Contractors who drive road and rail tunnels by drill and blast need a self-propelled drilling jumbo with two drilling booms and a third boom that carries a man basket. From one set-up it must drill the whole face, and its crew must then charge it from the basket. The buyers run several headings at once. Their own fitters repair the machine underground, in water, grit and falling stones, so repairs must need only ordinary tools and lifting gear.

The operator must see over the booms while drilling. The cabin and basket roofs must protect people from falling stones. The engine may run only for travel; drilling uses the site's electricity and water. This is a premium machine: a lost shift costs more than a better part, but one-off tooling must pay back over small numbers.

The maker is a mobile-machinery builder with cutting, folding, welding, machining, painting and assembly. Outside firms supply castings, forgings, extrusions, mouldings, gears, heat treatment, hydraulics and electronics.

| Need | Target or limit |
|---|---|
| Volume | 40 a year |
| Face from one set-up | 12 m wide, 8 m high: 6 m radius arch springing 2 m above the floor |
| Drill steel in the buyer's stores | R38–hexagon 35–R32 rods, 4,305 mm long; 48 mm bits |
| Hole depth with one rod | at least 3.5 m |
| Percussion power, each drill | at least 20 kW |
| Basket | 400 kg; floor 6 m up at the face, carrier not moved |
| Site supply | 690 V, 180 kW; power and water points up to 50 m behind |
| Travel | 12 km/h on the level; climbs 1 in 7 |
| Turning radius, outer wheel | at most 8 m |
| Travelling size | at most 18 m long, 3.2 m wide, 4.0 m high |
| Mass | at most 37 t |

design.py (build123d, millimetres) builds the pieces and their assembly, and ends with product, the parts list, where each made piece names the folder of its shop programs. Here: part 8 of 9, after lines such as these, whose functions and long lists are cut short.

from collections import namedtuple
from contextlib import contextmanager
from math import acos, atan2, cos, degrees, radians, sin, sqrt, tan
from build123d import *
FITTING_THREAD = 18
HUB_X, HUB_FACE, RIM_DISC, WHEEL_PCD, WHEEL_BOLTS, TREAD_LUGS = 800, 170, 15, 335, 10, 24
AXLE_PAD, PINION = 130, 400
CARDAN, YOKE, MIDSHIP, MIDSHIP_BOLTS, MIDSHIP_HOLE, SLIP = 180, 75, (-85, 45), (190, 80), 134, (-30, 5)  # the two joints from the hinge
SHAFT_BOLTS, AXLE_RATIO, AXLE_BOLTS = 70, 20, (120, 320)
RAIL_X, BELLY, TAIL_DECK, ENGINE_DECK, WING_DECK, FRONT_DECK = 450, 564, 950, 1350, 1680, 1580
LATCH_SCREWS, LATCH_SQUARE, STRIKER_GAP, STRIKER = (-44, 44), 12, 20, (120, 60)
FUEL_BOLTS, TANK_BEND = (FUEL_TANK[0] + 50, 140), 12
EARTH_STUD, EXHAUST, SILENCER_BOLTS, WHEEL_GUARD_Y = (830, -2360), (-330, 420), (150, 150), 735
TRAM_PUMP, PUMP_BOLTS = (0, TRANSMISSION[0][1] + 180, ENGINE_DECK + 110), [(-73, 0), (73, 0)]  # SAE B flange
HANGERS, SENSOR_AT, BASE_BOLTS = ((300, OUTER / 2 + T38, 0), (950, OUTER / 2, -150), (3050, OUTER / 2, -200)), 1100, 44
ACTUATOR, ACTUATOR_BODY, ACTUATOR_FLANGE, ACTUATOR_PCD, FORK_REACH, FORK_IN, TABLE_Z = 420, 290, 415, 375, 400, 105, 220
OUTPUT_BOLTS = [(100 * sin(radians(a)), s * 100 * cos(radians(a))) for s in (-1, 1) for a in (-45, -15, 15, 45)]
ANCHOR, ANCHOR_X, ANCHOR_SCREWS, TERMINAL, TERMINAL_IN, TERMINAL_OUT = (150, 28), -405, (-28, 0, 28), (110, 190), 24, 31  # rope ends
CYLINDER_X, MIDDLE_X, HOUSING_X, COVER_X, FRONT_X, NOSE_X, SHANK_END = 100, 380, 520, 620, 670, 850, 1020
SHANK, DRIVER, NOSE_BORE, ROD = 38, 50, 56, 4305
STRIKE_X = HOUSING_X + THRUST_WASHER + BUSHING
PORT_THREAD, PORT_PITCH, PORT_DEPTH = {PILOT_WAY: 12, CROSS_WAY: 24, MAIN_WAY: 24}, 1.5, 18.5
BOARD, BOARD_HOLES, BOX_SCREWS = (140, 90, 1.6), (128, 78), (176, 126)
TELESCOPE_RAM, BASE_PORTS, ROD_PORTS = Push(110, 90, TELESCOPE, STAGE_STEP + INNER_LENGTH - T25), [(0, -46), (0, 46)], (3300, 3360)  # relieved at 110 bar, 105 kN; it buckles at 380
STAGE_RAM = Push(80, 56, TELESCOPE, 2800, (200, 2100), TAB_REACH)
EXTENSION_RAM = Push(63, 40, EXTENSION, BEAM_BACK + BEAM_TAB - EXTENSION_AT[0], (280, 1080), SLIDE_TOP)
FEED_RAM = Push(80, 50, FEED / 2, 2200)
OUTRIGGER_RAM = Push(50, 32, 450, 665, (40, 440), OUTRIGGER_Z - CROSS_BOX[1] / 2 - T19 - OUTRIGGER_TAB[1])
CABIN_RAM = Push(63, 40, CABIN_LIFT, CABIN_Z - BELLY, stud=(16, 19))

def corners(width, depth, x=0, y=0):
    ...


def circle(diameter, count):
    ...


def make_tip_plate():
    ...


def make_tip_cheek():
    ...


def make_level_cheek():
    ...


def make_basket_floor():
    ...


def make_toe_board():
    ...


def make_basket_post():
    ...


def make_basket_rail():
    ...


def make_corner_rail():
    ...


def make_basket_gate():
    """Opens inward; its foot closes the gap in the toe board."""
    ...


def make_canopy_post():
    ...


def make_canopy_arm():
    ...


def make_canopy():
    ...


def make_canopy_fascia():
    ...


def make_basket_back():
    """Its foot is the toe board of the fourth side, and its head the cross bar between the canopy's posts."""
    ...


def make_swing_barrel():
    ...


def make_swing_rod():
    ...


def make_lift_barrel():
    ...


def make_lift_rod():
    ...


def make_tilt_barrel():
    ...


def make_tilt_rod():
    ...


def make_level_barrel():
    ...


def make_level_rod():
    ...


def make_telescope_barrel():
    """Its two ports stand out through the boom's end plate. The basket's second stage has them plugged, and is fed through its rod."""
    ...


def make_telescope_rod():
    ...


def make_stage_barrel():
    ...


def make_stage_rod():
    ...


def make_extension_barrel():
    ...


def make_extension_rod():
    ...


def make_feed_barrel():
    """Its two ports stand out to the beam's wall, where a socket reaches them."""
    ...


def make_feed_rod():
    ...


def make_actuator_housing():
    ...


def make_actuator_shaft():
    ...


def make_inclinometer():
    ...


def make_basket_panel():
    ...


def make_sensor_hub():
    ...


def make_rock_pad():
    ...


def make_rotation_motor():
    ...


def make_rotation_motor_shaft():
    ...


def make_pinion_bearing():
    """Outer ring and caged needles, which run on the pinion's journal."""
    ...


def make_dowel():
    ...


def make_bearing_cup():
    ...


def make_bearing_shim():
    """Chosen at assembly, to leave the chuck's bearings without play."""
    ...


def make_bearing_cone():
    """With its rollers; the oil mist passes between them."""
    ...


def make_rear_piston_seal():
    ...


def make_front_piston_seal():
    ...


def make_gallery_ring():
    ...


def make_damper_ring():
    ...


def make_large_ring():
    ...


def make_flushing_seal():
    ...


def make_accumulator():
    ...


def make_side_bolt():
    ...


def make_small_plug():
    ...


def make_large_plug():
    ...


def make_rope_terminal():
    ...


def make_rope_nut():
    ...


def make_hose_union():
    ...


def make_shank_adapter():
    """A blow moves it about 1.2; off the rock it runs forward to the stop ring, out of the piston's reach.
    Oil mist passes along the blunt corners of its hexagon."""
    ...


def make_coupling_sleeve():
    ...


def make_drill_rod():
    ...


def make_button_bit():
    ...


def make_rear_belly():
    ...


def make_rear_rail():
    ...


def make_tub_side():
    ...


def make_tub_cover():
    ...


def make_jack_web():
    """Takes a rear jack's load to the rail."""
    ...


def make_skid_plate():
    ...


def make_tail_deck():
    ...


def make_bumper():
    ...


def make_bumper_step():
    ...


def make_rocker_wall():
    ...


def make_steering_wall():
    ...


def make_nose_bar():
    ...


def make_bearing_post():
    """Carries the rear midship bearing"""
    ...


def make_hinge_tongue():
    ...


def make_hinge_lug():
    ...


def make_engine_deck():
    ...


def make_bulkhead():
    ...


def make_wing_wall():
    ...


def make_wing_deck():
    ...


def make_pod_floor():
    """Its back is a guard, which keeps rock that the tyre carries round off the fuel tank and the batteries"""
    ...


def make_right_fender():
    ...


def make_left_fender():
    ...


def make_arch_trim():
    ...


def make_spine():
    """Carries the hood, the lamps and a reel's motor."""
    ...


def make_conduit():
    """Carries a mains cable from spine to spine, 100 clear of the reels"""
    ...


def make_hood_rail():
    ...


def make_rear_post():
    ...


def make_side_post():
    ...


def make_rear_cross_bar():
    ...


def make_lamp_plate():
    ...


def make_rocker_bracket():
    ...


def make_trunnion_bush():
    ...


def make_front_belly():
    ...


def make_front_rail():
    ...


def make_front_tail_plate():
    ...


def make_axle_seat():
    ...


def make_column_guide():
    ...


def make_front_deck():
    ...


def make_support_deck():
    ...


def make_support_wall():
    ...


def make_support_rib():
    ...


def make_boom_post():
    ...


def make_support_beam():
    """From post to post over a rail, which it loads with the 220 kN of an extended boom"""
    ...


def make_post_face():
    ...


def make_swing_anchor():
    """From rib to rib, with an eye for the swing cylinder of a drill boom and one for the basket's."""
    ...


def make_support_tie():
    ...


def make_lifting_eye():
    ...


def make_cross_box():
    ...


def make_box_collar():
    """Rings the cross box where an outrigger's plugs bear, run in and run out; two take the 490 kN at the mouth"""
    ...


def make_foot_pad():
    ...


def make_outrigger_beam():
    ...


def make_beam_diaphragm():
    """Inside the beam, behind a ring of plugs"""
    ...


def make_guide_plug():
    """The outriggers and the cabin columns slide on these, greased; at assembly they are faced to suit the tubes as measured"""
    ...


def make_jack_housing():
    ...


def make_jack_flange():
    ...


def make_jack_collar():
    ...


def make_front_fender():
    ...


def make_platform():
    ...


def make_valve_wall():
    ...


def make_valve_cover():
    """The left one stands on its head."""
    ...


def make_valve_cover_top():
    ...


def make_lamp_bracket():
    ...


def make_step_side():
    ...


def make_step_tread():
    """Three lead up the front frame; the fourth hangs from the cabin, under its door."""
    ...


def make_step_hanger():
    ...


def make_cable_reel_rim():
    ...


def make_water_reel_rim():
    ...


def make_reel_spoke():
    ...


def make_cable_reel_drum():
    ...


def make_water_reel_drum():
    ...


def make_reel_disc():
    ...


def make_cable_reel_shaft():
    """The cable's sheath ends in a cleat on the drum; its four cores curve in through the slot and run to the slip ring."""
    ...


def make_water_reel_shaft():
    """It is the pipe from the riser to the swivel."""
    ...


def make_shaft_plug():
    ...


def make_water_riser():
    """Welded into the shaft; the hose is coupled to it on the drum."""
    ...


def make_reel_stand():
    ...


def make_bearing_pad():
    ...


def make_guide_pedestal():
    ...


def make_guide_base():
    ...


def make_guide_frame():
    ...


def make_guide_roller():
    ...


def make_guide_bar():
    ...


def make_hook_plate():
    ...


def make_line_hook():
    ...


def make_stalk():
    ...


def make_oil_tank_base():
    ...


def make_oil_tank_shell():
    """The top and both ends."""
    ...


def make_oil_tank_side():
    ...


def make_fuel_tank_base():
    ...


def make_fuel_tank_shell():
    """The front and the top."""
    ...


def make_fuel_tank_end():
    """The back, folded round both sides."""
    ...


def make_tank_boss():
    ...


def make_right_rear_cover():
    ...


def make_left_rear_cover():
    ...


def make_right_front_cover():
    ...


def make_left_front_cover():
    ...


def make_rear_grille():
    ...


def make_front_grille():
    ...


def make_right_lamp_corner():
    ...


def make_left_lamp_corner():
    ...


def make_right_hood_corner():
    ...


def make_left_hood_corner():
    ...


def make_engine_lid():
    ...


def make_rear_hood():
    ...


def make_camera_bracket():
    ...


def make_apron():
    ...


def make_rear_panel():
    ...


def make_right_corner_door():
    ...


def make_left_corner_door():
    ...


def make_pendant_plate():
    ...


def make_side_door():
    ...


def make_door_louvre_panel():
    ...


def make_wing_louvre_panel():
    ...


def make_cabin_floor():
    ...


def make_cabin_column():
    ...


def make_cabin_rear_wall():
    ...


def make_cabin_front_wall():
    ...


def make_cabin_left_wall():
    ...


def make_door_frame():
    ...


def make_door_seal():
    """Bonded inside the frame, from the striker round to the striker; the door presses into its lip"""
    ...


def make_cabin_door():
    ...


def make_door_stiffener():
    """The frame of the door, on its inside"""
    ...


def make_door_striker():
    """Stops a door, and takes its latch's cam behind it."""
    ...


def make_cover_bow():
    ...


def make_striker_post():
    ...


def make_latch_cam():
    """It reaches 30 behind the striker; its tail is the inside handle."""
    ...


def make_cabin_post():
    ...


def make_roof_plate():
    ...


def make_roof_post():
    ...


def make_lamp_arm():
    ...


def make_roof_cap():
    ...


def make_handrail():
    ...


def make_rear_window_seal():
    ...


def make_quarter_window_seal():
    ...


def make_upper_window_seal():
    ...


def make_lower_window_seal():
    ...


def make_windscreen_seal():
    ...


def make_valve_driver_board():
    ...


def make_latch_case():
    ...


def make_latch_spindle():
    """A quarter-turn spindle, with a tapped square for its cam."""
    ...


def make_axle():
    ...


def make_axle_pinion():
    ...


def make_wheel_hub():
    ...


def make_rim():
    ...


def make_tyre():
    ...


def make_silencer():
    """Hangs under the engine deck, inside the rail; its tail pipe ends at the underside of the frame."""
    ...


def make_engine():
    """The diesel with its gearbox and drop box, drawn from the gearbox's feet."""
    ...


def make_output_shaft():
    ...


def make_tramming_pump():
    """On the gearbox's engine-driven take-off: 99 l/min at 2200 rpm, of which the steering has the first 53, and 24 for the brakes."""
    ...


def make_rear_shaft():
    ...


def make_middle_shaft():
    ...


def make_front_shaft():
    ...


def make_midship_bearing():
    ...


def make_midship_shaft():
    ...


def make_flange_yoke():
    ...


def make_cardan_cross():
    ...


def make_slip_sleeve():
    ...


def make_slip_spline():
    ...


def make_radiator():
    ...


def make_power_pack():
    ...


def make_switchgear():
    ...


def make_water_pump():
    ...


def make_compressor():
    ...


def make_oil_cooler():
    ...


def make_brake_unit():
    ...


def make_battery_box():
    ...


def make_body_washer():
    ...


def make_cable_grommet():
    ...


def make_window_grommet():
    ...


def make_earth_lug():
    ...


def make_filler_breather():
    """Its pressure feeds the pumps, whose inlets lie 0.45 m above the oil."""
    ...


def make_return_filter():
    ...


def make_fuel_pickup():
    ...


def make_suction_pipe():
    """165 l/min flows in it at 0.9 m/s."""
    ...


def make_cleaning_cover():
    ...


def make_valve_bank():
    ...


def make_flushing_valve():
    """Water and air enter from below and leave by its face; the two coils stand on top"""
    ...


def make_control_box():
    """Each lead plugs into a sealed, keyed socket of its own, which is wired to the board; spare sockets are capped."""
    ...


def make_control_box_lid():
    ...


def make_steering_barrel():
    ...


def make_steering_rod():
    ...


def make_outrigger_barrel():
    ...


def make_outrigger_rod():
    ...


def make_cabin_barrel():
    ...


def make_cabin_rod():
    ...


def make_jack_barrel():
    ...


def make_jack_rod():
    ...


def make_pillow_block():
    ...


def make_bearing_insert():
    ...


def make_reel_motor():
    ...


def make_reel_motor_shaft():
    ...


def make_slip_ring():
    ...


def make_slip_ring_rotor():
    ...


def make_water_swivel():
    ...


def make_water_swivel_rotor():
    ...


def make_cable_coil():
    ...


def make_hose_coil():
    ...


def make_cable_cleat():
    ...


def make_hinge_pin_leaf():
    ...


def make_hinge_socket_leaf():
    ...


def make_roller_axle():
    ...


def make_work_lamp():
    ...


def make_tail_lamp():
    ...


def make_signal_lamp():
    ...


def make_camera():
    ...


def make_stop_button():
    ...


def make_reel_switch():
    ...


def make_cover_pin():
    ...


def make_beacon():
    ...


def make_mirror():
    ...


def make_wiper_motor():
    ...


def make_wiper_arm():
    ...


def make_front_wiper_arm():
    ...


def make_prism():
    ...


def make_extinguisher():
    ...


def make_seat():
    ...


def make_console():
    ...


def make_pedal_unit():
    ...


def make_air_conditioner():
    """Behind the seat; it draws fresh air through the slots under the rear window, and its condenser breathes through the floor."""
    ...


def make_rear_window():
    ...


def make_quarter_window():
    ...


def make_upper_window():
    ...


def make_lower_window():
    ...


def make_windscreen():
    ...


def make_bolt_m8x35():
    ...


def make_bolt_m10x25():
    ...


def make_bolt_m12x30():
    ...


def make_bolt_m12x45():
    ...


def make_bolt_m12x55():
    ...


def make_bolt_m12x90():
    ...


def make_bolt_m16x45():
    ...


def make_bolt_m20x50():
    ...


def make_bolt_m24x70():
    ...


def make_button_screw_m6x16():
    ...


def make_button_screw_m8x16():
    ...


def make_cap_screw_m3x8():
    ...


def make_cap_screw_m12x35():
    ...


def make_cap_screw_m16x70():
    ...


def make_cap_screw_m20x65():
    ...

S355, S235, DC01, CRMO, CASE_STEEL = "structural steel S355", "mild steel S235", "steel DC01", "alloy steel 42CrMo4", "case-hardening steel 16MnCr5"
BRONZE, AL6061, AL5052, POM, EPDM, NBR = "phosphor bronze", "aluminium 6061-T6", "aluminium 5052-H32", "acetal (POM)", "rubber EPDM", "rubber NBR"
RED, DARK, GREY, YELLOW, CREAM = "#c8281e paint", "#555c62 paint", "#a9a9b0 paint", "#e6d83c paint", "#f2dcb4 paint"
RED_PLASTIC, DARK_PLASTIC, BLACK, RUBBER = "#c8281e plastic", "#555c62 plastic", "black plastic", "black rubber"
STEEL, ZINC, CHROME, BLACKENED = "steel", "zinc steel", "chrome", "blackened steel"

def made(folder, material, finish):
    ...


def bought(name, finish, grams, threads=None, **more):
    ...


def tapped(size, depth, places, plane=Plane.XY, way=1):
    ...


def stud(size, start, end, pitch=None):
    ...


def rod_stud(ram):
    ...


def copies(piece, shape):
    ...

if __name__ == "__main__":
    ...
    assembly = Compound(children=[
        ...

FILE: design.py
        *copies("Tip plate", make_tip_plate()),  # Tip plate
        *copies("Tip cheek", make_tip_cheek()),  # Tip cheek
        *copies("Level cheek", make_level_cheek()),  # Level cheek
        *copies("Basket floor", make_basket_floor()),  # Basket floor
        *copies("Toe board", make_toe_board()),  # Toe board
        *copies("Basket post", make_basket_post()),  # Basket post
        *copies("Basket rail", make_basket_rail()),  # Basket rail
        *copies("Corner rail", make_corner_rail()),  # Corner rail
        *copies("Basket gate", make_basket_gate()),  # Basket gate
        *copies("Canopy post", make_canopy_post()),  # Canopy post
        *copies("Canopy arm", make_canopy_arm()),  # Canopy arm
        *copies("Canopy", make_canopy()),  # Canopy
        *copies("Canopy fascia", make_canopy_fascia()),  # Canopy fascia
        *copies("Basket back", make_basket_back()),  # Basket back
        *copies("Swing barrel", make_swing_barrel()),  # Swing barrel
        *copies("Swing rod", make_swing_rod()),  # Swing rod
        *copies("Lift barrel", make_lift_barrel()),  # Lift barrel
        *copies("Lift rod", make_lift_rod()),  # Lift rod
        *copies("Tilt barrel", make_tilt_barrel()),  # Tilt barrel
        *copies("Tilt rod", make_tilt_rod()),  # Tilt rod
        *copies("Level barrel", make_level_barrel()),  # Level barrel
        *copies("Level rod", make_level_rod()),  # Level rod
        *copies("Telescope barrel", make_telescope_barrel()),  # Telescope barrel
        *copies("Telescope rod", make_telescope_rod()),  # Telescope rod
        *copies("Stage barrel", make_stage_barrel()),  # Stage barrel
        *copies("Stage rod", make_stage_rod()),  # Stage rod
        *copies("Extension barrel", make_extension_barrel()),  # Extension barrel
        *copies("Extension rod", make_extension_rod()),  # Extension rod
        *copies("Feed barrel", make_feed_barrel()),  # Feed barrel
        *copies("Feed rod", make_feed_rod()),  # Feed rod
        *copies("Actuator housing", make_actuator_housing()),  # Actuator housing
        *copies("Actuator shaft", make_actuator_shaft()),  # Actuator shaft
        *copies("Inclinometer", make_inclinometer()),  # Inclinometer
        *copies("Basket panel", make_basket_panel()),  # Basket panel
        *copies("Sensor hub", make_sensor_hub()),  # Sensor hub
        *copies("Rock pad", make_rock_pad()),  # Rock pad
        *copies("Rotation motor", make_rotation_motor()),  # Rotation motor
        *copies("Rotation motor shaft", make_rotation_motor_shaft()),  # Rotation motor shaft
        *copies("Pinion bearing", make_pinion_bearing()),  # Pinion bearing
        *copies("Dowel", make_dowel()),  # Dowel
        *copies("Bearing cup", make_bearing_cup()),  # Bearing cup
        *copies("Bearing shim", make_bearing_shim()),  # Bearing shim
        *copies("Bearing cone", make_bearing_cone()),  # Bearing cone
        *copies("Rear piston seal", make_rear_piston_seal()),  # Rear piston seal
        *copies("Front piston seal", make_front_piston_seal()),  # Front piston seal
        *copies("Gallery ring", make_gallery_ring()),  # Gallery ring
        *copies("Damper ring", make_damper_ring()),  # Damper ring
        *copies("Large ring", make_large_ring()),  # Large ring
        *copies("Flushing seal", make_flushing_seal()),  # Flushing seal
        *copies("Accumulator", make_accumulator()),  # Accumulator
        *copies("Side bolt", make_side_bolt()),  # Side bolt
        *copies("Small plug", make_small_plug()),  # Small plug
        *copies("Large plug", make_large_plug()),  # Large plug
        *copies("Rope terminal", make_rope_terminal()),  # Rope terminal
        *copies("Rope nut", make_rope_nut()),  # Rope nut
        *copies("Hose union", make_hose_union()),  # Hose union
        *copies("Shank adapter", make_shank_adapter()),  # Shank adapter
        *copies("Coupling sleeve", make_coupling_sleeve()),  # Coupling sleeve
        *copies("Drill rod", make_drill_rod()),  # Drill rod
        *copies("Button bit", make_button_bit()),  # Button bit
        *copies("Rear belly", make_rear_belly()),  # Rear belly
        *copies("Rear rail", make_rear_rail()),  # Rear rail
        *copies("Tub side", make_tub_side()),  # Tub side
        *copies("Tub cover", make_tub_cover()),  # Tub cover
        *copies("Jack web", make_jack_web()),  # Jack web
        *copies("Skid plate", make_skid_plate()),  # Skid plate
        *copies("Tail deck", make_tail_deck()),  # Tail deck
        *copies("Bumper", make_bumper()),  # Bumper
        *copies("Bumper step", make_bumper_step()),  # Bumper step
        *copies("Rocker wall", make_rocker_wall()),  # Rocker wall
        *copies("Steering wall", make_steering_wall()),  # Steering wall
        *copies("Nose bar", make_nose_bar()),  # Nose bar
        *copies("Bearing post", make_bearing_post()),  # Bearing post
        *copies("Hinge tongue", make_hinge_tongue()),  # Hinge tongue
        *copies("Hinge lug", make_hinge_lug()),  # Hinge lug
        *copies("Engine deck", make_engine_deck()),  # Engine deck
        *copies("Bulkhead", make_bulkhead()),  # Bulkhead
        *copies("Wing wall", make_wing_wall()),  # Wing wall
        *copies("Wing deck", make_wing_deck()),  # Wing deck
        *copies("Pod floor", make_pod_floor()),  # Pod floor
        *copies("Right fender", make_right_fender()),  # Right fender
        *copies("Left fender", make_left_fender()),  # Left fender
        *copies("Arch trim", make_arch_trim()),  # Arch trim
        *copies("Spine", make_spine()),  # Spine
        *copies("Conduit", make_conduit()),  # Conduit
        *copies("Hood rail", make_hood_rail()),  # Hood rail
        *copies("Rear post", make_rear_post()),  # Rear post
        *copies("Side post", make_side_post()),  # Side post
        *copies("Rear cross bar", make_rear_cross_bar()),  # Rear cross bar
        *copies("Lamp plate", make_lamp_plate()),  # Lamp plate
        *copies("Rocker bracket", make_rocker_bracket()),  # Rocker bracket
        *copies("Trunnion bush", make_trunnion_bush()),  # Trunnion bush
        *copies("Front belly", make_front_belly()),  # Front belly
        *copies("Front rail", make_front_rail()),  # Front rail
        *copies("Front tail plate", make_front_tail_plate()),  # Front tail plate
        *copies("Axle seat", make_axle_seat()),  # Axle seat
        *copies("Column guide", make_column_guide()),  # Column guide
        *copies("Front deck", make_front_deck()),  # Front deck
        *copies("Support deck", make_support_deck()),  # Support deck
        *copies("Support wall", make_support_wall()),  # Support wall
        *copies("Support rib", make_support_rib()),  # Support rib
        *copies("Boom post", make_boom_post()),  # Boom post
        *copies("Support beam", make_support_beam()),  # Support beam
        *copies("Post face", make_post_face()),  # Post face
        *copies("Swing anchor", make_swing_anchor()),  # Swing anchor
        *copies("Support tie", make_support_tie()),  # Support tie
        *copies("Lifting eye", make_lifting_eye()),  # Lifting eye
        *copies("Cross box", make_cross_box()),  # Cross box
        *copies("Box collar", make_box_collar()),  # Box collar
        *copies("Foot pad", make_foot_pad()),  # Foot pad
        *copies("Outrigger beam", make_outrigger_beam()),  # Outrigger beam
        *copies("Beam diaphragm", make_beam_diaphragm()),  # Beam diaphragm
        *copies("Guide plug", make_guide_plug()),  # Guide plug
        *copies("Jack housing", make_jack_housing()),  # Jack housing
        *copies("Jack flange", make_jack_flange()),  # Jack flange
        *copies("Jack collar", make_jack_collar()),  # Jack collar
        *copies("Front fender", make_front_fender()),  # Front fender
        *copies("Platform", make_platform()),  # Platform
        *copies("Valve wall", make_valve_wall()),  # Valve wall
        *copies("Valve cover", make_valve_cover()),  # Valve cover
        *copies("Valve cover top", make_valve_cover_top()),  # Valve cover top
        *copies("Lamp bracket", make_lamp_bracket()),  # Lamp bracket
        *copies("Step side", make_step_side()),  # Step side
        *copies("Step tread", make_step_tread()),  # Step tread
        *copies("Step hanger", make_step_hanger()),  # Step hanger
        *copies("Cable reel rim", make_cable_reel_rim()),  # Cable reel rim
        *copies("Water reel rim", make_water_reel_rim()),  # Water reel rim
        *copies("Reel spoke", make_reel_spoke()),  # Reel spoke
        *copies("Cable reel drum", make_cable_reel_drum()),  # Cable reel drum
        *copies("Water reel drum", make_water_reel_drum()),  # Water reel drum
        *copies("Reel disc", make_reel_disc()),  # Reel disc
        *copies("Cable reel shaft", make_cable_reel_shaft()),  # Cable reel shaft
        *copies("Water reel shaft", make_water_reel_shaft()),  # Water reel shaft
        *copies("Shaft plug", make_shaft_plug()),  # Shaft plug
        *copies("Water riser", make_water_riser()),  # Water riser
        *copies("Reel stand", make_reel_stand()),  # Reel stand
        *copies("Bearing pad", make_bearing_pad()),  # Bearing pad
        *copies("Guide pedestal", make_guide_pedestal()),  # Guide pedestal
        *copies("Guide base", make_guide_base()),  # Guide base
        *copies("Guide frame", make_guide_frame()),  # Guide frame
        *copies("Guide roller", make_guide_roller()),  # Guide roller
        *copies("Guide bar", make_guide_bar()),  # Guide bar
        *copies("Hook plate", make_hook_plate()),  # Hook plate
        *copies("Line hook", make_line_hook()),  # Line hook
        *copies("Stalk", make_stalk()),  # Stalk
        *copies("Oil tank base", make_oil_tank_base()),  # Oil tank base
        *copies("Oil tank shell", make_oil_tank_shell()),  # Oil tank shell
        *copies("Oil tank side", make_oil_tank_side()),  # Oil tank side
        *copies("Fuel tank base", make_fuel_tank_base()),  # Fuel tank base
        *copies("Fuel tank shell", make_fuel_tank_shell()),  # Fuel tank shell
        *copies("Fuel tank end", make_fuel_tank_end()),  # Fuel tank end
        *copies("Tank boss", make_tank_boss()),  # Tank boss
        *copies("Right rear cover", make_right_rear_cover()),  # Right rear cover
        *copies("Left rear cover", make_left_rear_cover()),  # Left rear cover
        *copies("Right front cover", make_right_front_cover()),  # Right front cover
        *copies("Left front cover", make_left_front_cover()),  # Left front cover
        *copies("Rear grille", make_rear_grille()),  # Rear grille
        *copies("Front grille", make_front_grille()),  # Front grille
        *copies("Right lamp corner", make_right_lamp_corner()),  # Right lamp corner
        *copies("Left lamp corner", make_left_lamp_corner()),  # Left lamp corner
        *copies("Right hood corner", make_right_hood_corner()),  # Right hood corner
        *copies("Left hood corner", make_left_hood_corner()),  # Left hood corner
        *copies("Engine lid", make_engine_lid()),  # Engine lid
        *copies("Rear hood", make_rear_hood()),  # Rear hood
        *copies("Camera bracket", make_camera_bracket()),  # Camera bracket
        *copies("Apron", make_apron()),  # Apron
        *copies("Rear panel", make_rear_panel()),  # Rear panel
        *copies("Right corner door", make_right_corner_door()),  # Right corner door
        *copies("Left corner door", make_left_corner_door()),  # Left corner door
        *copies("Pendant plate", make_pendant_plate()),  # Pendant plate
        *copies("Side door", make_side_door()),  # Side door
        *copies("Door louvre panel", make_door_louvre_panel()),  # Door louvre panel
        *copies("Wing louvre panel", make_wing_louvre_panel()),  # Wing louvre panel
        *copies("Cabin floor", make_cabin_floor()),  # Cabin floor
        *copies("Cabin column", make_cabin_column()),  # Cabin column
        *copies("Cabin rear wall", make_cabin_rear_wall()),  # Cabin rear wall
        *copies("Cabin front wall", make_cabin_front_wall()),  # Cabin front wall
        *copies("Cabin left wall", make_cabin_left_wall()),  # Cabin left wall
        *copies("Door frame", make_door_frame()),  # Door frame
        *copies("Door seal", make_door_seal()),  # Door seal
        *copies("Cabin door", make_cabin_door()),  # Cabin door
        *copies("Door stiffener", make_door_stiffener()),  # Door stiffener
        *copies("Door striker", make_door_striker()),  # Door striker
        *copies("Cover bow", make_cover_bow()),  # Cover bow
        *copies("Striker post", make_striker_post()),  # Striker post
        *copies("Latch cam", make_latch_cam()),  # Latch cam
        *copies("Cabin post", make_cabin_post()),  # Cabin post
        *copies("Roof plate", make_roof_plate()),  # Roof plate
        *copies("Roof post", make_roof_post()),  # Roof post
        *copies("Lamp arm", make_lamp_arm()),  # Lamp arm
        *copies("Roof cap", make_roof_cap()),  # Roof cap
        *copies("Handrail", make_handrail()),  # Handrail
        *copies("Rear window seal", make_rear_window_seal()),  # Rear window seal
        *copies("Quarter window seal", make_quarter_window_seal()),  # Quarter window seal
        *copies("Upper window seal", make_upper_window_seal()),  # Upper window seal
        *copies("Lower window seal", make_lower_window_seal()),  # Lower window seal
        *copies("Windscreen seal", make_windscreen_seal()),  # Windscreen seal
        *copies("Valve driver board", make_valve_driver_board()),  # Valve driver board
        *copies("Axle", make_axle()),  # Axle
        *copies("Axle pinion", make_axle_pinion()),  # Axle pinion
        *copies("Wheel hub", make_wheel_hub()),  # Wheel hub
        *copies("Rim", make_rim()),  # Rim
        *copies("Tyre", make_tyre()),  # Tyre
        *copies("Engine", make_engine()),  # Engine
        *copies("Silencer", make_silencer()),  # Silencer
        *copies("Output shaft", make_output_shaft()),  # Output shaft
        *copies("Tramming pump", make_tramming_pump()),  # Tramming pump
        *copies("Rear shaft", make_rear_shaft()),  # Rear shaft
        *copies("Middle shaft", make_middle_shaft()),  # Middle shaft
        *copies("Front shaft", make_front_shaft()),  # Front shaft
        *copies("Midship bearing", make_midship_bearing()),  # Midship bearing
        *copies("Midship shaft", make_midship_shaft()),  # Midship shaft
        *copies("Flange yoke", make_flange_yoke()),  # Flange yoke
        *copies("Cardan cross", make_cardan_cross()),  # Cardan cross
        *copies("Slip sleeve", make_slip_sleeve()),  # Slip sleeve
        *copies("Slip spline", make_slip_spline()),  # Slip spline
        *copies("Radiator", make_radiator()),  # Radiator
        *copies("Power pack", make_power_pack()),  # Power pack
        *copies("Switchgear", make_switchgear()),  # Switchgear
        *copies("Water pump", make_water_pump()),  # Water pump
        *copies("Compressor", make_compressor()),  # Compressor
        *copies("Oil cooler", make_oil_cooler()),  # Oil cooler
        *copies("Brake unit", make_brake_unit()),  # Brake unit
        *copies("Battery box", make_battery_box()),  # Battery box
        *copies("Body washer", make_body_washer()),  # Body washer
        *copies("Cable grommet", make_cable_grommet()),  # Cable grommet
        *copies("Window grommet", make_window_grommet()),  # Window grommet
        *copies("Earth lug", make_earth_lug()),  # Earth lug
        *copies("Filler breather", make_filler_breather()),  # Filler breather
        *copies("Return filter", make_return_filter()),  # Return filter
        *copies("Fuel pickup", make_fuel_pickup()),  # Fuel pickup
        *copies("Suction pipe", make_suction_pipe()),  # Suction pipe
        *copies("Cleaning cover", make_cleaning_cover()),  # Cleaning cover
        *copies("Valve bank", make_valve_bank()),  # Valve bank
        *copies("Flushing valve", make_flushing_valve()),  # Flushing valve
        *copies("Control box", make_control_box()),  # Control box
        *copies("Control box lid", make_control_box_lid()),  # Control box lid
        *copies("Steering barrel", make_steering_barrel()),  # Steering barrel
        *copies("Steering rod", make_steering_rod()),  # Steering rod
        *copies("Outrigger barrel", make_outrigger_barrel()),  # Outrigger barrel
        *copies("Outrigger rod", make_outrigger_rod()),  # Outrigger rod
        *copies("Cabin barrel", make_cabin_barrel()),  # Cabin barrel
        *copies("Cabin rod", make_cabin_rod()),  # Cabin rod
        *copies("Jack barrel", make_jack_barrel()),  # Jack barrel
        *copies("Jack rod", make_jack_rod()),  # Jack rod
        *copies("Pillow block", make_pillow_block()),  # Pillow block
        *copies("Bearing insert", make_bearing_insert()),  # Bearing insert
        *copies("Reel motor", make_reel_motor()),  # Reel motor
        *copies("Reel motor shaft", make_reel_motor_shaft()),  # Reel motor shaft
        *copies("Slip ring", make_slip_ring()),  # Slip ring
        *copies("Slip ring rotor", make_slip_ring_rotor()),  # Slip ring rotor
        *copies("Water swivel", make_water_swivel()),  # Water swivel
        *copies("Water swivel rotor", make_water_swivel_rotor()),  # Water swivel rotor
        *copies("Cable coil", make_cable_coil()),  # Cable coil
        *copies("Hose coil", make_hose_coil()),  # Hose coil
        *copies("Cable cleat", make_cable_cleat()),  # Cable cleat
        *copies("Hinge pin leaf", make_hinge_pin_leaf()),  # Hinge pin leaf
        *copies("Hinge socket leaf", make_hinge_socket_leaf()),  # Hinge socket leaf
        *copies("Roller axle", make_roller_axle()),  # Roller axle
        *copies("Work lamp", make_work_lamp()),  # Work lamp
        *copies("Tail lamp", make_tail_lamp()),  # Tail lamp
        *copies("Signal lamp", make_signal_lamp()),  # Signal lamp
        *copies("Camera", make_camera()),  # Camera
        *copies("Stop button", make_stop_button()),  # Stop button
        *copies("Reel switch", make_reel_switch()),  # Reel switch
        *copies("Latch case", make_latch_case()),  # Latch case
        *copies("Latch spindle", make_latch_spindle()),  # Latch spindle
        *copies("Cover pin", make_cover_pin()),  # Cover pin
        *copies("Beacon", make_beacon()),  # Beacon
        *copies("Mirror", make_mirror()),  # Mirror
        *copies("Wiper motor", make_wiper_motor()),  # Wiper motor
        *copies("Wiper arm", make_wiper_arm()),  # Wiper arm
        *copies("Front wiper arm", make_front_wiper_arm()),  # Front wiper arm
        *copies("Prism", make_prism()),  # Prism
        *copies("Extinguisher", make_extinguisher()),  # Extinguisher
        *copies("Seat", make_seat()),  # Seat
        *copies("Console", make_console()),  # Console
        *copies("Pedal unit", make_pedal_unit()),  # Pedal unit
        *copies("Air conditioner", make_air_conditioner()),  # Air conditioner
        *copies("Rear window", make_rear_window()),  # Rear window
        *copies("Quarter window", make_quarter_window()),  # Quarter window
        *copies("Upper window", make_upper_window()),  # Upper window
        *copies("Lower window", make_lower_window()),  # Lower window
        *copies("Windscreen", make_windscreen()),  # Windscreen
        *copies("Bolt M8x35", make_bolt_m8x35()),  # Bolt M8x35
        *copies("Bolt M10x25", make_bolt_m10x25()),  # Bolt M10x25
        *copies("Bolt M12x30", make_bolt_m12x30()),  # Bolt M12x30
        *copies("Bolt M12x45", make_bolt_m12x45()),  # Bolt M12x45
        *copies("Bolt M12x55", make_bolt_m12x55()),  # Bolt M12x55
        *copies("Bolt M12x90", make_bolt_m12x90()),  # Bolt M12x90
        *copies("Bolt M16x45", make_bolt_m16x45()),  # Bolt M16x45
        *copies("Bolt M20x50", make_bolt_m20x50()),  # Bolt M20x50
        *copies("Bolt M24x70", make_bolt_m24x70()),  # Bolt M24x70
        *copies("Button screw M6x16", make_button_screw_m6x16()),  # Button screw M6x16
        *copies("Button screw M8x16", make_button_screw_m8x16()),  # Button screw M8x16
        *copies("Cap screw M3x8", make_cap_screw_m3x8()),  # Cap screw M3x8
        *copies("Cap screw M12x35", make_cap_screw_m12x35()),  # Cap screw M12x35
        *copies("Cap screw M16x70", make_cap_screw_m16x70()),  # Cap screw M16x70
        *copies("Cap screw M20x65", make_cap_screw_m20x65()),  # Cap screw M20x65
    ])

    base_threads, back_thread = tapped(12, 29, corners(BASE_BOLTS, BASE_BOLTS), Plane.YZ), tapped(8, FITTING_THREAD, [(0, 0)])
    latch_threads = tapped(8, 14, [(0, up) for up in LATCH_SCREWS])
    product = {
        "name": "Two-boom tunnelling jumbo with basket boom",
        "yearly": 40,
        "pieces": {
            "Pivot pin": made("pivot_pin", CRMO, STEEL),
            "Lift pin": made("lift_pin", CRMO, STEEL),
            "Eye pin": made("eye_pin", CRMO, STEEL),
            "Tilt pin": made("tilt_pin", CRMO, STEEL),
            "Crank pin": made("crank_pin", CRMO, STEEL),
            "Sheave pin": made("sheave_pin", CRMO, STEEL),
            "Large flag": made("large_flag", S355, ZINC),
            "Small flag": made("small_flag", S355, ZINC),
            "Cap 30": made("cap_30", S355, ZINC),
            "Pivot bush": made("pivot_bush", BRONZE, "bronze"),
            "Tilt bush": made("tilt_bush", BRONZE, "bronze"),
            "Link bush": bought("hardened steel tension bush DIN 1498, 50 x 58 x 60, with spiral grease groove", BLACKENED, 320),
            "Knee bush": bought("hardened steel tension bush DIN 1498, 60 x 70 x 19, with grease groove and hole", BLACKENED, 150),
            "Grease nipple": bought("grease nipple DIN 71412 A, M8", ZINC, 4, stud(8, (0, 0, 0), (0, 0, -5.5))),
            "Cylinder lug": made("cylinder_lug", S355, RED),
            "Rod tab": made("rod_tab", S355, RED),
            "Mounting plate": made("mounting_plate", S355, RED),
            "Mounting lug": made("mounting_lug", S355, RED),
            "Swing tongue": made("swing_tongue", S355, RED),
            "Swing web": made("swing_web", S355, RED),
            "Swing rib": made("swing_rib", S355, RED),
            "Swing cheek": made("swing_cheek", S355, RED),
            "Swing lever": made("swing_lever", S355, RED),
            "Outer tube": made("outer_tube", S355, RED),
            "Inner tube": made("inner_tube", S355, "#4a2624 paint"),
            "Boom ear": made("boom_ear", S355, RED),
            "Lift lug": made("lift_lug", S355, RED),
            "Lug saddle": made("lug_saddle", S355, RED),
            "Boom doubler": made("boom_doubler", S355, RED),
            "Outer end plate": made("outer_end_plate", S355, RED),
            "Outer collar": made("outer_collar", S355, RED),
            "Wear pad": made("wear_pad", BRONZE, "bronze"),
            "Hose hanger": made("hose_hanger", S235, RED),
            "Fork base": made("fork_base", S355, RED),
            "Fork cheek": made("fork_cheek", S355, RED),
            "Tilt cheek": made("tilt_cheek", S355, RED),
            "Actuator table": made("actuator_table", S355, RED),
            "Guide link": made("guide_link", S355, RED),
            "Push link": made("push_link", S355, RED),
            "Guide tube": made("guide_tube", S355, RED),
            "Push boss": made("push_boss", S355, RED),
            "Cradle deck": made("cradle_deck", S355, RED),
            "Cradle rib": made("cradle_rib", S355, RED),
            "Slide holder": made("slide_holder", AL6061, "aluminium"),
            "Slide piece": made("slide_piece", "TPU", BLACK),
            "Feed beam": made("feed_beam", "aluminium 6063-T6", "aluminium"),
            "Wear strip": made("wear_strip", "stainless steel 304", "stainless steel"),
            "Beam anchor": made("beam_anchor", S355, RED),
            "Feed rear plate": made("feed_rear_plate", S355, RED),
            "Feed front plate": made("feed_front_plate", S355, RED),
            "Pulley cheek": made("pulley_cheek", S355, RED),
            "Pad plate": made("pad_plate", S355, RED),
            "End pulley": made("end_pulley", CRMO, BLACKENED),
            "Rope sheave": made("rope_sheave", CRMO, BLACKENED),
            "Sheave outer ring": bought("sealed full-complement roller bearing for sheaves SL04 5006-PP, 30 x 55 x 34, greased for life", STEEL, 150),
            "Sheave inner ring": bought("sealed full-complement roller bearing for sheaves SL04 5006-PP, 30 x 55 x 34, greased for life", STEEL, 200),
            "Hose sheave": made("hose_sheave", "HDPE", BLACK),
            "Drum axle": made("drum_axle", CRMO, STEEL),
            "Block nose": made("block_nose", S355, RED),
            "Block cheek": made("block_cheek", S355, RED),
            "Block shoe": made("block_shoe", POM, BLACK),
            "Drill carriage": made("drill_carriage", AL6061, "aluminium"),
            "Rope anchor": made("rope_anchor", CRMO, BLACKENED),
            "Trolley plate": made("trolley_plate", S355, RED),
            "Tie bar": made("tie_bar", S355, RED),
            "Sheave sleeve": made("sheave_sleeve", CRMO, STEEL),
            "Rope keeper": made("rope_keeper", S235, ZINC),
            "Hose post": made("hose_post", S355, RED),
            "Guide post": made("guide_post", S355, RED),
            "Rod guide": made("rod_guide", CRMO, BLACKENED),
            "Back head": made("back_head", CRMO, BLACKENED),
            "Drill cylinder": made("drill_cylinder", CRMO, BLACKENED),
            "Intermediate part": made("intermediate_part", CRMO, BLACKENED),
            "Gear housing": made("gear_housing", CRMO, BLACKENED),
            "Gear cover": made("gear_cover", CRMO, BLACKENED),
            "Front head": made("front_head", CRMO, BLACKENED),
            "Impact piston": made("impact_piston", CASE_STEEL, STEEL),
            "Rear piston guide": made("rear_piston_guide", BRONZE, "bronze"),
            "Front piston guide": made("front_piston_guide", BRONZE, "bronze"),
            "Damper piston": made("damper_piston", CRMO, STEEL),
            "Valve liner": made("valve_liner", CRMO, STEEL),
            "Valve spool": made("valve_spool", CASE_STEEL, STEEL),
            "Spool stop": made("spool_stop", CRMO, STEEL),
            "Liner spacer": made("liner_spacer", CRMO, STEEL),
            "Chuck": made("chuck", CRMO, STEEL),
            "Pinion": made("pinion", CASE_STEEL, STEEL),
            "Driver": made("driver", BRONZE, "bronze"),
            "Thrust washer": made("thrust_washer", BRONZE, "bronze"),
            "Rotation bushing": made("rotation_bushing", CASE_STEEL, STEEL),
            "Stop ring": made("stop_ring", CRMO, STEEL),
            "Flushing head": made("flushing_head", "stainless steel 304", "stainless steel"),
            "Shank bush": made("shank_bush", BRONZE, "bronze"),
            "Basket outer tube": made("basket_outer_tube", S355, CREAM),
            "Middle tube": made("middle_tube", S355, CREAM),
            "Third tube": made("third_tube", S355, CREAM),
            "Middle end plate": made("middle_end_plate", S355, CREAM),
            "Middle collar": made("middle_collar", S355, CREAM),
            "Hose trough": made("hose_trough", S235, CREAM),
            "Carrier arm": made("carrier_arm", S355, CREAM),
            "Carrier bracket": made("carrier_bracket", S355, CREAM),
            "Trough bridge": made("trough_bridge", S235, CREAM),
            "Tip plate": made("tip_plate", S355, CREAM),
            "Tip cheek": made("tip_cheek", S355, CREAM),
            "Level cheek": made("level_cheek", S355, CREAM),
            "Basket floor": made("basket_floor", S355, CREAM),
            "Toe board": made("toe_board", S235, CREAM),
            "Basket post": made("basket_post", S235, CREAM),
            "Basket rail": made("basket_rail", S235, CREAM),
            "Corner rail": made("corner_rail", S235, CREAM),
            "Basket gate": made("basket_gate", S355, CREAM),
            "Canopy post": made("canopy_post", S355, RED),
            "Canopy arm": made("canopy_arm", S355, RED),
            "Canopy": made("canopy", S355, RED),
            "Canopy fascia": made("canopy_fascia", S355, RED),
            "Basket back": made("basket_back", S235, CREAM),
            "Swing barrel": bought("hydraulic swing cylinder 180/90 with counterbalance and relief valves and stroke sensor", RED, 95000),
            "Swing rod": bought("hydraulic swing cylinder 180/90 with counterbalance and relief valves and stroke sensor", CHROME, 54000),
            "Lift barrel": bought("hydraulic lift cylinder 160/90 with counterbalance valve and stroke sensor", RED, 115000),
            "Lift rod": bought("hydraulic lift cylinder 160/90 with counterbalance valve and stroke sensor", CHROME, 70000),
            "Tilt barrel": bought("hydraulic tilt cylinder 140/70 with counterbalance valve and stroke sensor", RED, 56000),
            "Tilt rod": bought("hydraulic tilt cylinder 140/70 with counterbalance valve and stroke sensor", CHROME, 27000),
            "Level barrel": bought("hydraulic levelling cylinder 100/56 with counterbalance valve and stroke sensor", RED, 38000),
            "Level rod": bought("hydraulic levelling cylinder 100/56 with counterbalance valve and stroke sensor", CHROME, 20000),
            "Telescope barrel": bought("hydraulic telescope cylinder 110/90 x 2200, ports in its base and in its hollow rod, with counterbalance and relief valves and stroke sensor", DARK, 52000, base_threads),
            "Telescope rod": bought("hydraulic telescope cylinder 110/90 x 2200, ports in its base and in its hollow rod, with counterbalance and relief valves and stroke sensor", CHROME, 104000, rod_stud(TELESCOPE_RAM)),
            "Stage barrel": bought("hydraulic cylinder 80/56 x 2200 on feet, with counterbalance valve and stroke sensor", RED, 42000),

            "Stage rod": bought("hydraulic cylinder 80/56 x 2200 on feet, with counterbalance valve and stroke sensor", CHROME, 54000, rod_stud(STAGE_RAM)),
            "Extension barrel": bought("hydraulic cylinder 63/40 x 1800 on feet, with holding valve and stroke sensor", RED, 27000),
            "Extension rod": bought("hydraulic cylinder 63/40 x 1800 on feet, with holding valve and stroke sensor", CHROME, 20000, rod_stud(EXTENSION_RAM)),
            "Feed barrel": bought("hydraulic feed cylinder 80/50 x 1975 with holding valve and stroke sensor", DARK, 31000, base_threads),
            "Feed rod": bought("hydraulic feed cylinder 80/50 x 1975 with holding valve and stroke sensor", CHROME, 34000, rod_stud(FEED_RAM)),
            "Actuator housing": bought("hydraulic slew drive 24 kNm: axial piston motor 80 cm3, planetary gearbox 130:1, spring-applied disc brake, main bearings, holding valve and encoder", RED, 108000),
            "Actuator shaft": bought("hydraulic slew drive 24 kNm: axial piston motor 80 cm3, planetary gearbox 130:1, spring-applied disc brake, main bearings, holding valve and encoder", RED, 64000, tapped(20, 39, OUTPUT_BOLTS, Plane.XY.offset(ACTUATOR), -1)),
            "Inclinometer": bought("two-axis, two-channel safety CAN inclinometer 24 V, IP69K, M12 plug", BLACK, 400),
            "Basket panel": bought("basket control station 24 V, CAN, IP66: six guarded hold-to-run levers, enabling switch, tilt alarm", DARK, 2500, back_thread),
            "Sensor hub": bought("CAN distributor 24 V, IP67, eight M12 sockets", BLACK, 300, back_thread),
            "Rock pad": bought("rubber buffer 150 x 200 on a steel plate", RUBBER, 3000, tapped(12, 20, [(-52, 90), (52, 90)], Plane.YZ)),
            "Rotation motor": bought("orbital hydraulic motor 100 cc, 290 Nm, 615 rpm, SAE A flange, SAE 6B splined shaft", BLACKENED, 7500),
            "Rotation motor shaft": bought("orbital hydraulic motor 100 cc, 290 Nm, 615 rpm, SAE A flange, SAE 6B splined shaft", STEEL, 700),
            "Pinion bearing": bought("needle roller bearing without inner ring RNA 49/32, 40 x 52 x 20", STEEL, 90),
            "Dowel": {"bought": "ISO2338 12x28"},
            "Bearing cup": bought("taper roller bearing 32013, 65 x 100 x 23", STEEL, 250),
            "Bearing shim": bought("set of shim rings DIN 988, 90 x 100", STEEL, 10),
            "Bearing cone": bought("taper roller bearing 32013, 65 x 100 x 23", STEEL, 380),
            "Rear piston seal": bought("U-cup rod seal 35 x 45 x 8", RUBBER, 5, material="TPU"),
            "Front piston seal": bought("U-cup rod seal 45 x 55 x 8", RUBBER, 7, material="TPU"),
            "Gallery ring": bought("ORING 21x3", RUBBER, 1, material=NBR),
            "Damper ring": bought("ORING 45x3", RUBBER, 1, material=NBR),
            "Large ring": bought("ORING 58x3", RUBBER, 2, material=NBR),
            "Flushing seal": bought("U-cup water seal 38 x 56 x 8", RUBBER, 12, material="TPU"),
            "Accumulator": bought("diaphragm accumulator 0.16 l, 350 bar, M24 x 1.5 stud with sealing ring", BLACKENED, 1500, stud(24, (0, 0, 0), (0, 0, -14), PORT_PITCH)),
            "Side bolt": bought("hexagon tie bolt M16 x 545, grade 12.9", BLACKENED, 890, stud(16, (0, 0, -495), (0, 0, -545))),
            "Small plug": bought("screw plug M12 x 1.5 with sealing collar", BLACKENED, 12, stud(12, (0, 0, 0), (0, 0, -12), PORT_PITCH)),
            "Large plug": bought("screw plug M24 x 1.5 with sealing collar", BLACKENED, 55, stud(24, (0, 0, 0), (0, 0, -14), PORT_PITCH)),
            "Rope terminal": bought("swaged stud terminal M16 on a 10 mm compacted steel rope, 100 kN", ZINC, 330, stud(16, (0, 0, TERMINAL[0]), (0, 0, 0))),
            "Rope nut": bought("ISO4032 M16", ZINC, 34),
            "Hose union": bought("weld-in bulkhead union ISO 8434-1 18L", BLACKENED, 230, material=S235),
            "Shank adapter": bought("shank adapter R38 with collar, carburised", STEEL, 4600, stud(38, (0, 0, SHANK_END - STRIKE_X - 80), (0, 0, SHANK_END - STRIKE_X))),
            "Coupling sleeve": bought("coupling sleeve R38", STEEL, 1700, tapped(38, 160, [(0, 0)])),
            "Drill rod": bought("drifter rod R38 - hexagon 35 - R32, 4305 long", BLACKENED, 34000, stud(38, (0, 0, 80), (0, 0, 0)) + stud(32, (0, 0, ROD - 70), (0, 0, ROD))),
            "Button bit": bought("carbide button bit 48, R32", "brass", 900, tapped(32, 70, [(0, 0)])),
            "Rear belly": made("rear_belly", S355, RED),
            "Rear rail": made("rear_rail", S355, RED),
            "Tub side": made("tub_side", S355, RED),
            "Tub cover": made("tub_cover", AL5052, RED),
            "Jack web": made("jack_web", S355, RED),
            "Skid plate": made("skid_plate", S355, RED),
            "Tail deck": made("tail_deck", S355, RED),
            "Bumper": made("bumper", S355, RED),
            "Bumper step": made("bumper_step", S355, RED),
            "Rocker wall": made("rocker_wall", S355, RED),
            "Steering wall": made("steering_wall", S355, RED),
            "Nose bar": made("nose_bar", S355, RED),
            "Bearing post": made("bearing_post", S355, RED),
            "Hinge tongue": made("hinge_tongue", S355, RED),
            "Hinge lug": made("hinge_lug", S355, RED),
            "Engine deck": made("engine_deck", S355, RED),
            "Bulkhead": made("bulkhead", S355, RED),
            "Wing wall": made("wing_wall", S355, RED),
            "Wing deck": made("wing_deck", S355, RED),
            "Pod floor": made("pod_floor", S355, RED),
            "Right fender": made("right_fender", S235, RED),
            "Left fender": made("left_fender", S235, RED),
            "Arch trim": made("arch_trim", S235, DARK),
            "Spine": made("spine", S235, RED),
            "Conduit": made("conduit", S235, RED),
            "Hood rail": made("hood_rail", S235, RED),
            "Rear post": made("rear_post", S235, DARK),
            "Side post": made("side_post", S235, DARK),
            "Rear cross bar": made("rear_cross_bar", S235, RED),
            "Lamp plate": made("lamp_plate", S235, BLACK),
            "Rocker bracket": made("rocker_bracket", S355, RED),
            "Trunnion bush": made("trunnion_bush", BRONZE, "bronze"),
            "Front belly": made("front_belly", S355, RED),
            "Front rail": made("front_rail", S355, RED),
            "Front tail plate": made("front_tail_plate", S355, RED),
            "Axle seat": made("axle_seat", S355, RED),
            "Column guide": made("column_guide", S355, RED),
            "Front deck": made("front_deck", S355, RED),
            "Support deck": made("support_deck", S355, RED),
            "Support wall": made("support_wall", S355, RED),
            "Support rib": made("support_rib", S355, RED),
            "Boom post": made("boom_post", S355, RED),
            "Support beam": made("support_beam", S355, RED),
            "Post face": made("post_face", S355, RED),
            "Swing anchor": made("swing_anchor", S355, RED),
            "Support tie": made("support_tie", S355, RED),
            "Lifting eye": made("lifting_eye", S355, RED),
            "Cross box": made("cross_box", S355, RED),
            "Box collar": made("box_collar", S355, RED),
            "Foot pad": made("foot_pad", S355, RED),
            "Outrigger beam": made("outrigger_beam", S355, RED),
            "Beam diaphragm": made("beam_diaphragm", S355, RED),
            "Guide plug": made("guide_plug", BRONZE, "bronze"),
            "Jack housing": made("jack_housing", S355, RED),
            "Jack flange": made("jack_flange", S355, RED),
            "Jack collar": made("jack_collar", S355, RED),
            "Front fender": made("front_fender", S235, RED),
            "Platform": made("platform", S235, RED),
            "Valve wall": made("valve_wall", S235, RED),
            "Valve cover": made("valve_cover", DC01, DARK),
            "Valve cover top": made("valve_cover_top", DC01, DARK),
            "Lamp bracket": made("lamp_bracket", S235, RED),
            "Step side": made("step_side", S235, RED),
            "Step tread": made("step_tread", S235, GREY),
            "Step hanger": made("step_hanger", S355, YELLOW),
            "Cable reel rim": made("cable_reel_rim", S235, RED),
            "Water reel rim": made("water_reel_rim", S235, RED),
            "Reel spoke": made("reel_spoke", S235, RED),
            "Cable reel drum": made("cable_reel_drum", S235, RED),
            "Water reel drum": made("water_reel_drum", S235, RED),
            "Reel disc": made("reel_disc", S235, RED),
            "Cable reel shaft": made("cable_reel_shaft", S355, STEEL),
            "Water reel shaft": made("water_reel_shaft", S355, STEEL),
            "Shaft plug": made("shaft_plug", S355, STEEL),
            "Water riser": made("water_riser", S235, RED),
            "Reel stand": made("reel_stand", S235, RED),
            "Bearing pad": made("bearing_pad", S235, RED),
            "Guide pedestal": made("guide_pedestal", S235, RED),
            "Guide base": made("guide_base", S235, RED),
            "Guide frame": made("guide_frame", S235, RED),
            "Guide roller": made("guide_roller", POM, "#c8625c plastic"),
            "Guide bar": made("guide_bar", S235, RED),
            "Hook plate": made("hook_plate", S235, RED),
            "Line hook": made("line_hook", S235, RED),
            "Stalk": made("stalk", S235, RED),
            "Oil tank base": made("oil_tank_base", S235, RED),
            "Oil tank shell": made("oil_tank_shell", S235, RED),
            "Oil tank side": made("oil_tank_side", S235, RED),
            "Fuel tank base": made("fuel_tank_base", S235, RED),
            "Fuel tank shell": made("fuel_tank_shell", S235, RED),
            "Fuel tank end": made("fuel_tank_end", S235, RED),
            "Tank boss": made("tank_boss", S235, RED),
            "Right rear cover": made("right_rear_cover", AL5052, DARK),
            "Left rear cover": made("left_rear_cover", AL5052, DARK),
            "Right front cover": made("right_front_cover", AL5052, DARK),
            "Left front cover": made("left_front_cover", AL5052, DARK),
            "Rear grille": made("rear_grille", "ASA", DARK_PLASTIC),
            "Front grille": made("front_grille", "ASA", DARK_PLASTIC),
            "Right lamp corner": made("right_lamp_corner", "ASA", DARK_PLASTIC),
            "Left lamp corner": made("left_lamp_corner", "ASA", DARK_PLASTIC),
            "Right hood corner": made("right_hood_corner", "ASA", DARK_PLASTIC),
            "Left hood corner": made("left_hood_corner", "ASA", DARK_PLASTIC),
            "Engine lid": made("engine_lid", DC01, DARK),
            "Rear hood": made("rear_hood", DC01, DARK),
            "Camera bracket": made("camera_bracket", DC01, DARK),
            "Apron": made("apron", DC01, RED),
            "Rear panel": made("rear_panel", DC01, DARK),
            "Right corner door": made("right_corner_door", DC01, DARK),
            "Left corner door": made("left_corner_door", DC01, DARK),
            "Pendant plate": made("pendant_plate", S235, DARK),
            "Side door": made("side_door", DC01, DARK),
            "Door louvre panel": made("door_louvre_panel", "ASA", RED_PLASTIC),
            "Wing louvre panel": made("wing_louvre_panel", "ASA", RED_PLASTIC),
            "Cabin floor": made("cabin_floor", S355, GREY),
            "Cabin column": made("cabin_column", S355, DARK),
            "Cabin rear wall": made("cabin_rear_wall", DC01, GREY),
            "Cabin front wall": made("cabin_front_wall", DC01, GREY),
            "Cabin left wall": made("cabin_left_wall", DC01, GREY),
            "Door frame": made("door_frame", DC01, GREY),
            "Door seal": made("door_seal", EPDM, RUBBER),
            "Cabin door": made("cabin_door", DC01, GREY),
            "Door stiffener": made("door_stiffener", S235, GREY),
            "Door striker": made("door_striker", S235, GREY),
            "Cover bow": made("cover_bow", S355, RED),
            "Striker post": made("striker_post", S355, RED),
            "Latch cam": made("latch_cam", S355, ZINC),
            "Cabin post": made("cabin_post", S355, GREY),
            "Roof plate": made("roof_plate", S355, GREY),
            "Roof post": made("roof_post", S235, GREY),
            "Lamp arm": made("lamp_arm", S235, GREY),
            "Roof cap": made("roof_cap", "ASA", "#b4b4ba plastic"),
            "Handrail": made("handrail", S235, YELLOW),
            "Rear window seal": made("rear_window_seal", EPDM, RUBBER),
            "Quarter window seal": made("quarter_window_seal", EPDM, RUBBER),
            "Upper window seal": made("upper_window_seal", EPDM, RUBBER),
            "Lower window seal": made("lower_window_seal", EPDM, RUBBER),
            "Windscreen seal": made("windscreen_seal", EPDM, RUBBER),
            "Valve driver board": made("valve_driver_board", "FR4", "green"),
            "Axle": bought("planetary drive axle with differential, spring-applied wet disc brakes and oscillation trunnions", DARK, 850000),
            "Axle pinion": bought("planetary drive axle with differential, spring-applied wet disc brakes and oscillation trunnions", STEEL, 15000, tapped(12, 22, corners(SHAFT_BOLTS, SHAFT_BOLTS), Plane.XZ.offset(-PINION))),
            "Wheel hub": bought("planetary drive axle with differential, spring-applied wet disc brakes and oscillation trunnions", GREY, 140000, tapped(20, 30, circle(WHEEL_PCD, WHEEL_BOLTS), Plane.XY.offset(HUB_FACE), -1)),
            "Rim": bought("wheel 10.00-24 with rock tyre 14.00-24; 10 holes on 335", GREY, 95000),
            "Tyre": bought("wheel 10.00-24 with rock tyre 14.00-24; 10 holes on 335", "#77797c rubber", 215000, material="rubber NR"),
            "Silencer": bought("insulated silencer and spark arrester, stainless jacket", "stainless steel", 16000, tapped(12, 14, corners(*SILENCER_BOLTS), way=-1)),
            "Engine": bought("power unit: diesel motor 110 kW with catalyst, 24 V alternator, hydrodynamic powershift gearbox with pump take-off, and drop box", DARK, 1065000, tapped(12, 26, [(x, TRAM_PUMP[2] - ENGINE_DECK) for x, _ in PUMP_BOLTS], Plane.XZ.offset(-180))),
            "Output shaft": bought("power unit: diesel motor 110 kW with catalyst, 24 V alternator, hydrodynamic powershift gearbox with pump take-off, and drop box", STEEL, 14000, tapped(12, 22, corners(SHAFT_BOLTS, SHAFT_BOLTS), Plane.XZ.offset(-140)) + tapped(12, 22, corners(SHAFT_BOLTS, SHAFT_BOLTS), Plane.XZ.offset(140), -1)),
            "Tramming pump": bought("tandem gear pump 45 + 11 cm3, 210 bar, SAE B, with steering priority and relief valves", DARK, 19000),
            "Rear shaft": bought("short cardan shaft with slip spline", BLACKENED, 14000),
            "Middle shaft": bought("cardan shaft with slip spline, 895 long", BLACKENED, 26000),
            "Front shaft": bought("cardan shaft with slip spline, 1415 long", BLACKENED, 34000),
            "Midship bearing": bought("flanged midship bearing, sealed, with its shaft and two companion flanges", DARK, 7000),
            "Midship shaft": bought("flanged midship bearing, sealed, with its shaft and two companion flanges", STEEL, 7500, [hole for z, way in zip(MIDSHIP, (1, -1)) for hole in tapped(12, 22, corners(SHAFT_BOLTS, SHAFT_BOLTS), Plane.XY.offset(z), way)]),
            "Flange yoke": bought("short double cardan shaft with slip section, 5000 Nm, 25 degrees a joint", BLACKENED, 2300),
            "Cardan cross": bought("short double cardan shaft with slip section, 5000 Nm, 25 degrees a joint", STEEL, 750),
            "Slip sleeve": bought("short double cardan shaft with slip section, 5000 Nm, 25 degrees a joint", BLACKENED, 4400),
            "Slip spline": bought("short double cardan shaft with slip section, 5000 Nm, 25 degrees a joint", STEEL, 3300),
            "Radiator": bought("engine radiator with charge-air cooler and 24 V fan", BLACK, 90000),
            "Power pack": bought("electric motor 75 kW 690 V with bell housing, 180 cc variable pump and 71 cc rotation pump", RED, 680000),
            "Switchgear": bought("switch cabinet 690 V 200 A: main breaker, earth-fault relay, four contactors, two-channel stop relay, 24 V 60 A charger", GREY, 380000),
            "Water pump": bought("water booster pump 11 kW 690 V, 260 l/min at 16 bar", "#35608f paint", 130000),
            "Compressor": bought("screw compressor 7.5 kW 690 V with shank lubricator", GREY, 140000),
            "Oil cooler": bought("shell-and-tube oil-to-water cooler 60 kW", DARK, 60000),
            "Brake unit": bought("brake and emergency steering block: charging valve, three accumulators 1.5 l, parking brake solenoid 24 V, pressure switches", DARK, 32000),
            "Battery box": bought("battery box with two 12 V 180 Ah batteries, isolator and 100 A fuse", BLACK, 105000, tapped(12, 20, corners(*FUEL_BOLTS))),
            "Body washer": bought("large plain washer ISO 7093, M8", ZINC, 6, material=S235),
            "Cable grommet": bought("cable grommet for a hole of 70", RUBBER, 90, material=EPDM),
            "Window grommet": bought("edge grommet for a window of 288 x 138", RUBBER, 110, material=EPDM),
            "Earth lug": bought("cable lug 50 mm2 for M12, on the earth wire", ZINC, 30, material="copper"),
            "Filler breather": bought("flanged pressurising filler breather 0.35 bar, with strainer", BLACK, 550),
            "Return filter": bought("flanged tank-top return filter, 10 micron", BLACK, 4000),
            "Fuel pickup": bought("flanged fuel filler with vented cap, pickup, strainer and level sender", BLACK, 1200),
            "Suction pipe": bought("flanged suction pipe 64 x 1.5 with swept elbow and hose tail", ZINC, 2400),
            "Cleaning cover": bought("tank cleaning cover with NBR gasket, level gauge and siphon drain valve", "aluminium", 4500),
            "Valve bank": bought("load-sensing proportional valve bank, six sections, 24 V 1 A solenoids", BLACKENED, 42000),
            "Flushing valve": bought("block of two solenoid valves, for 16 bar water and for oil mist, 24 V 1 A", "brass", 3500),
            "Control box": bought("die-cast enclosure 190 x 140 with lugs, board bosses and 14 keyed IP67 panel sockets on pigtails", "aluminium", 1250, tapped(3, 8, corners(*BOARD_HOLES), Plane.XY.offset(14), -1) + tapped(6, 14, corners(*BOX_SCREWS), Plane.XY.offset(55), -1)),
            "Control box lid": bought("lid of enclosure 190 x 140, with gasket", "aluminium", 280),
            "Steering barrel": bought("hydraulic steering cylinder 100/56 with counterbalance valve", DARK, 34000),
            "Steering rod": bought("hydraulic steering cylinder 100/56 with counterbalance valve", CHROME, 22000),
            "Outrigger barrel": bought("hydraulic cylinder 50/32 x 450 on feet, with holding valve", DARK, 9000),
            "Outrigger rod": bought("hydraulic cylinder 50/32 x 450 on feet, with holding valve", CHROME, 4000, rod_stud(OUTRIGGER_RAM)),
            "Cabin barrel": bought("hydraulic cylinder 63/40 x 600 with holding valve", DARK, 11000, base_threads),
            "Cabin rod": bought("hydraulic cylinder 63/40 x 600 with holding valve", CHROME, 10000, rod_stud(CABIN_RAM)),
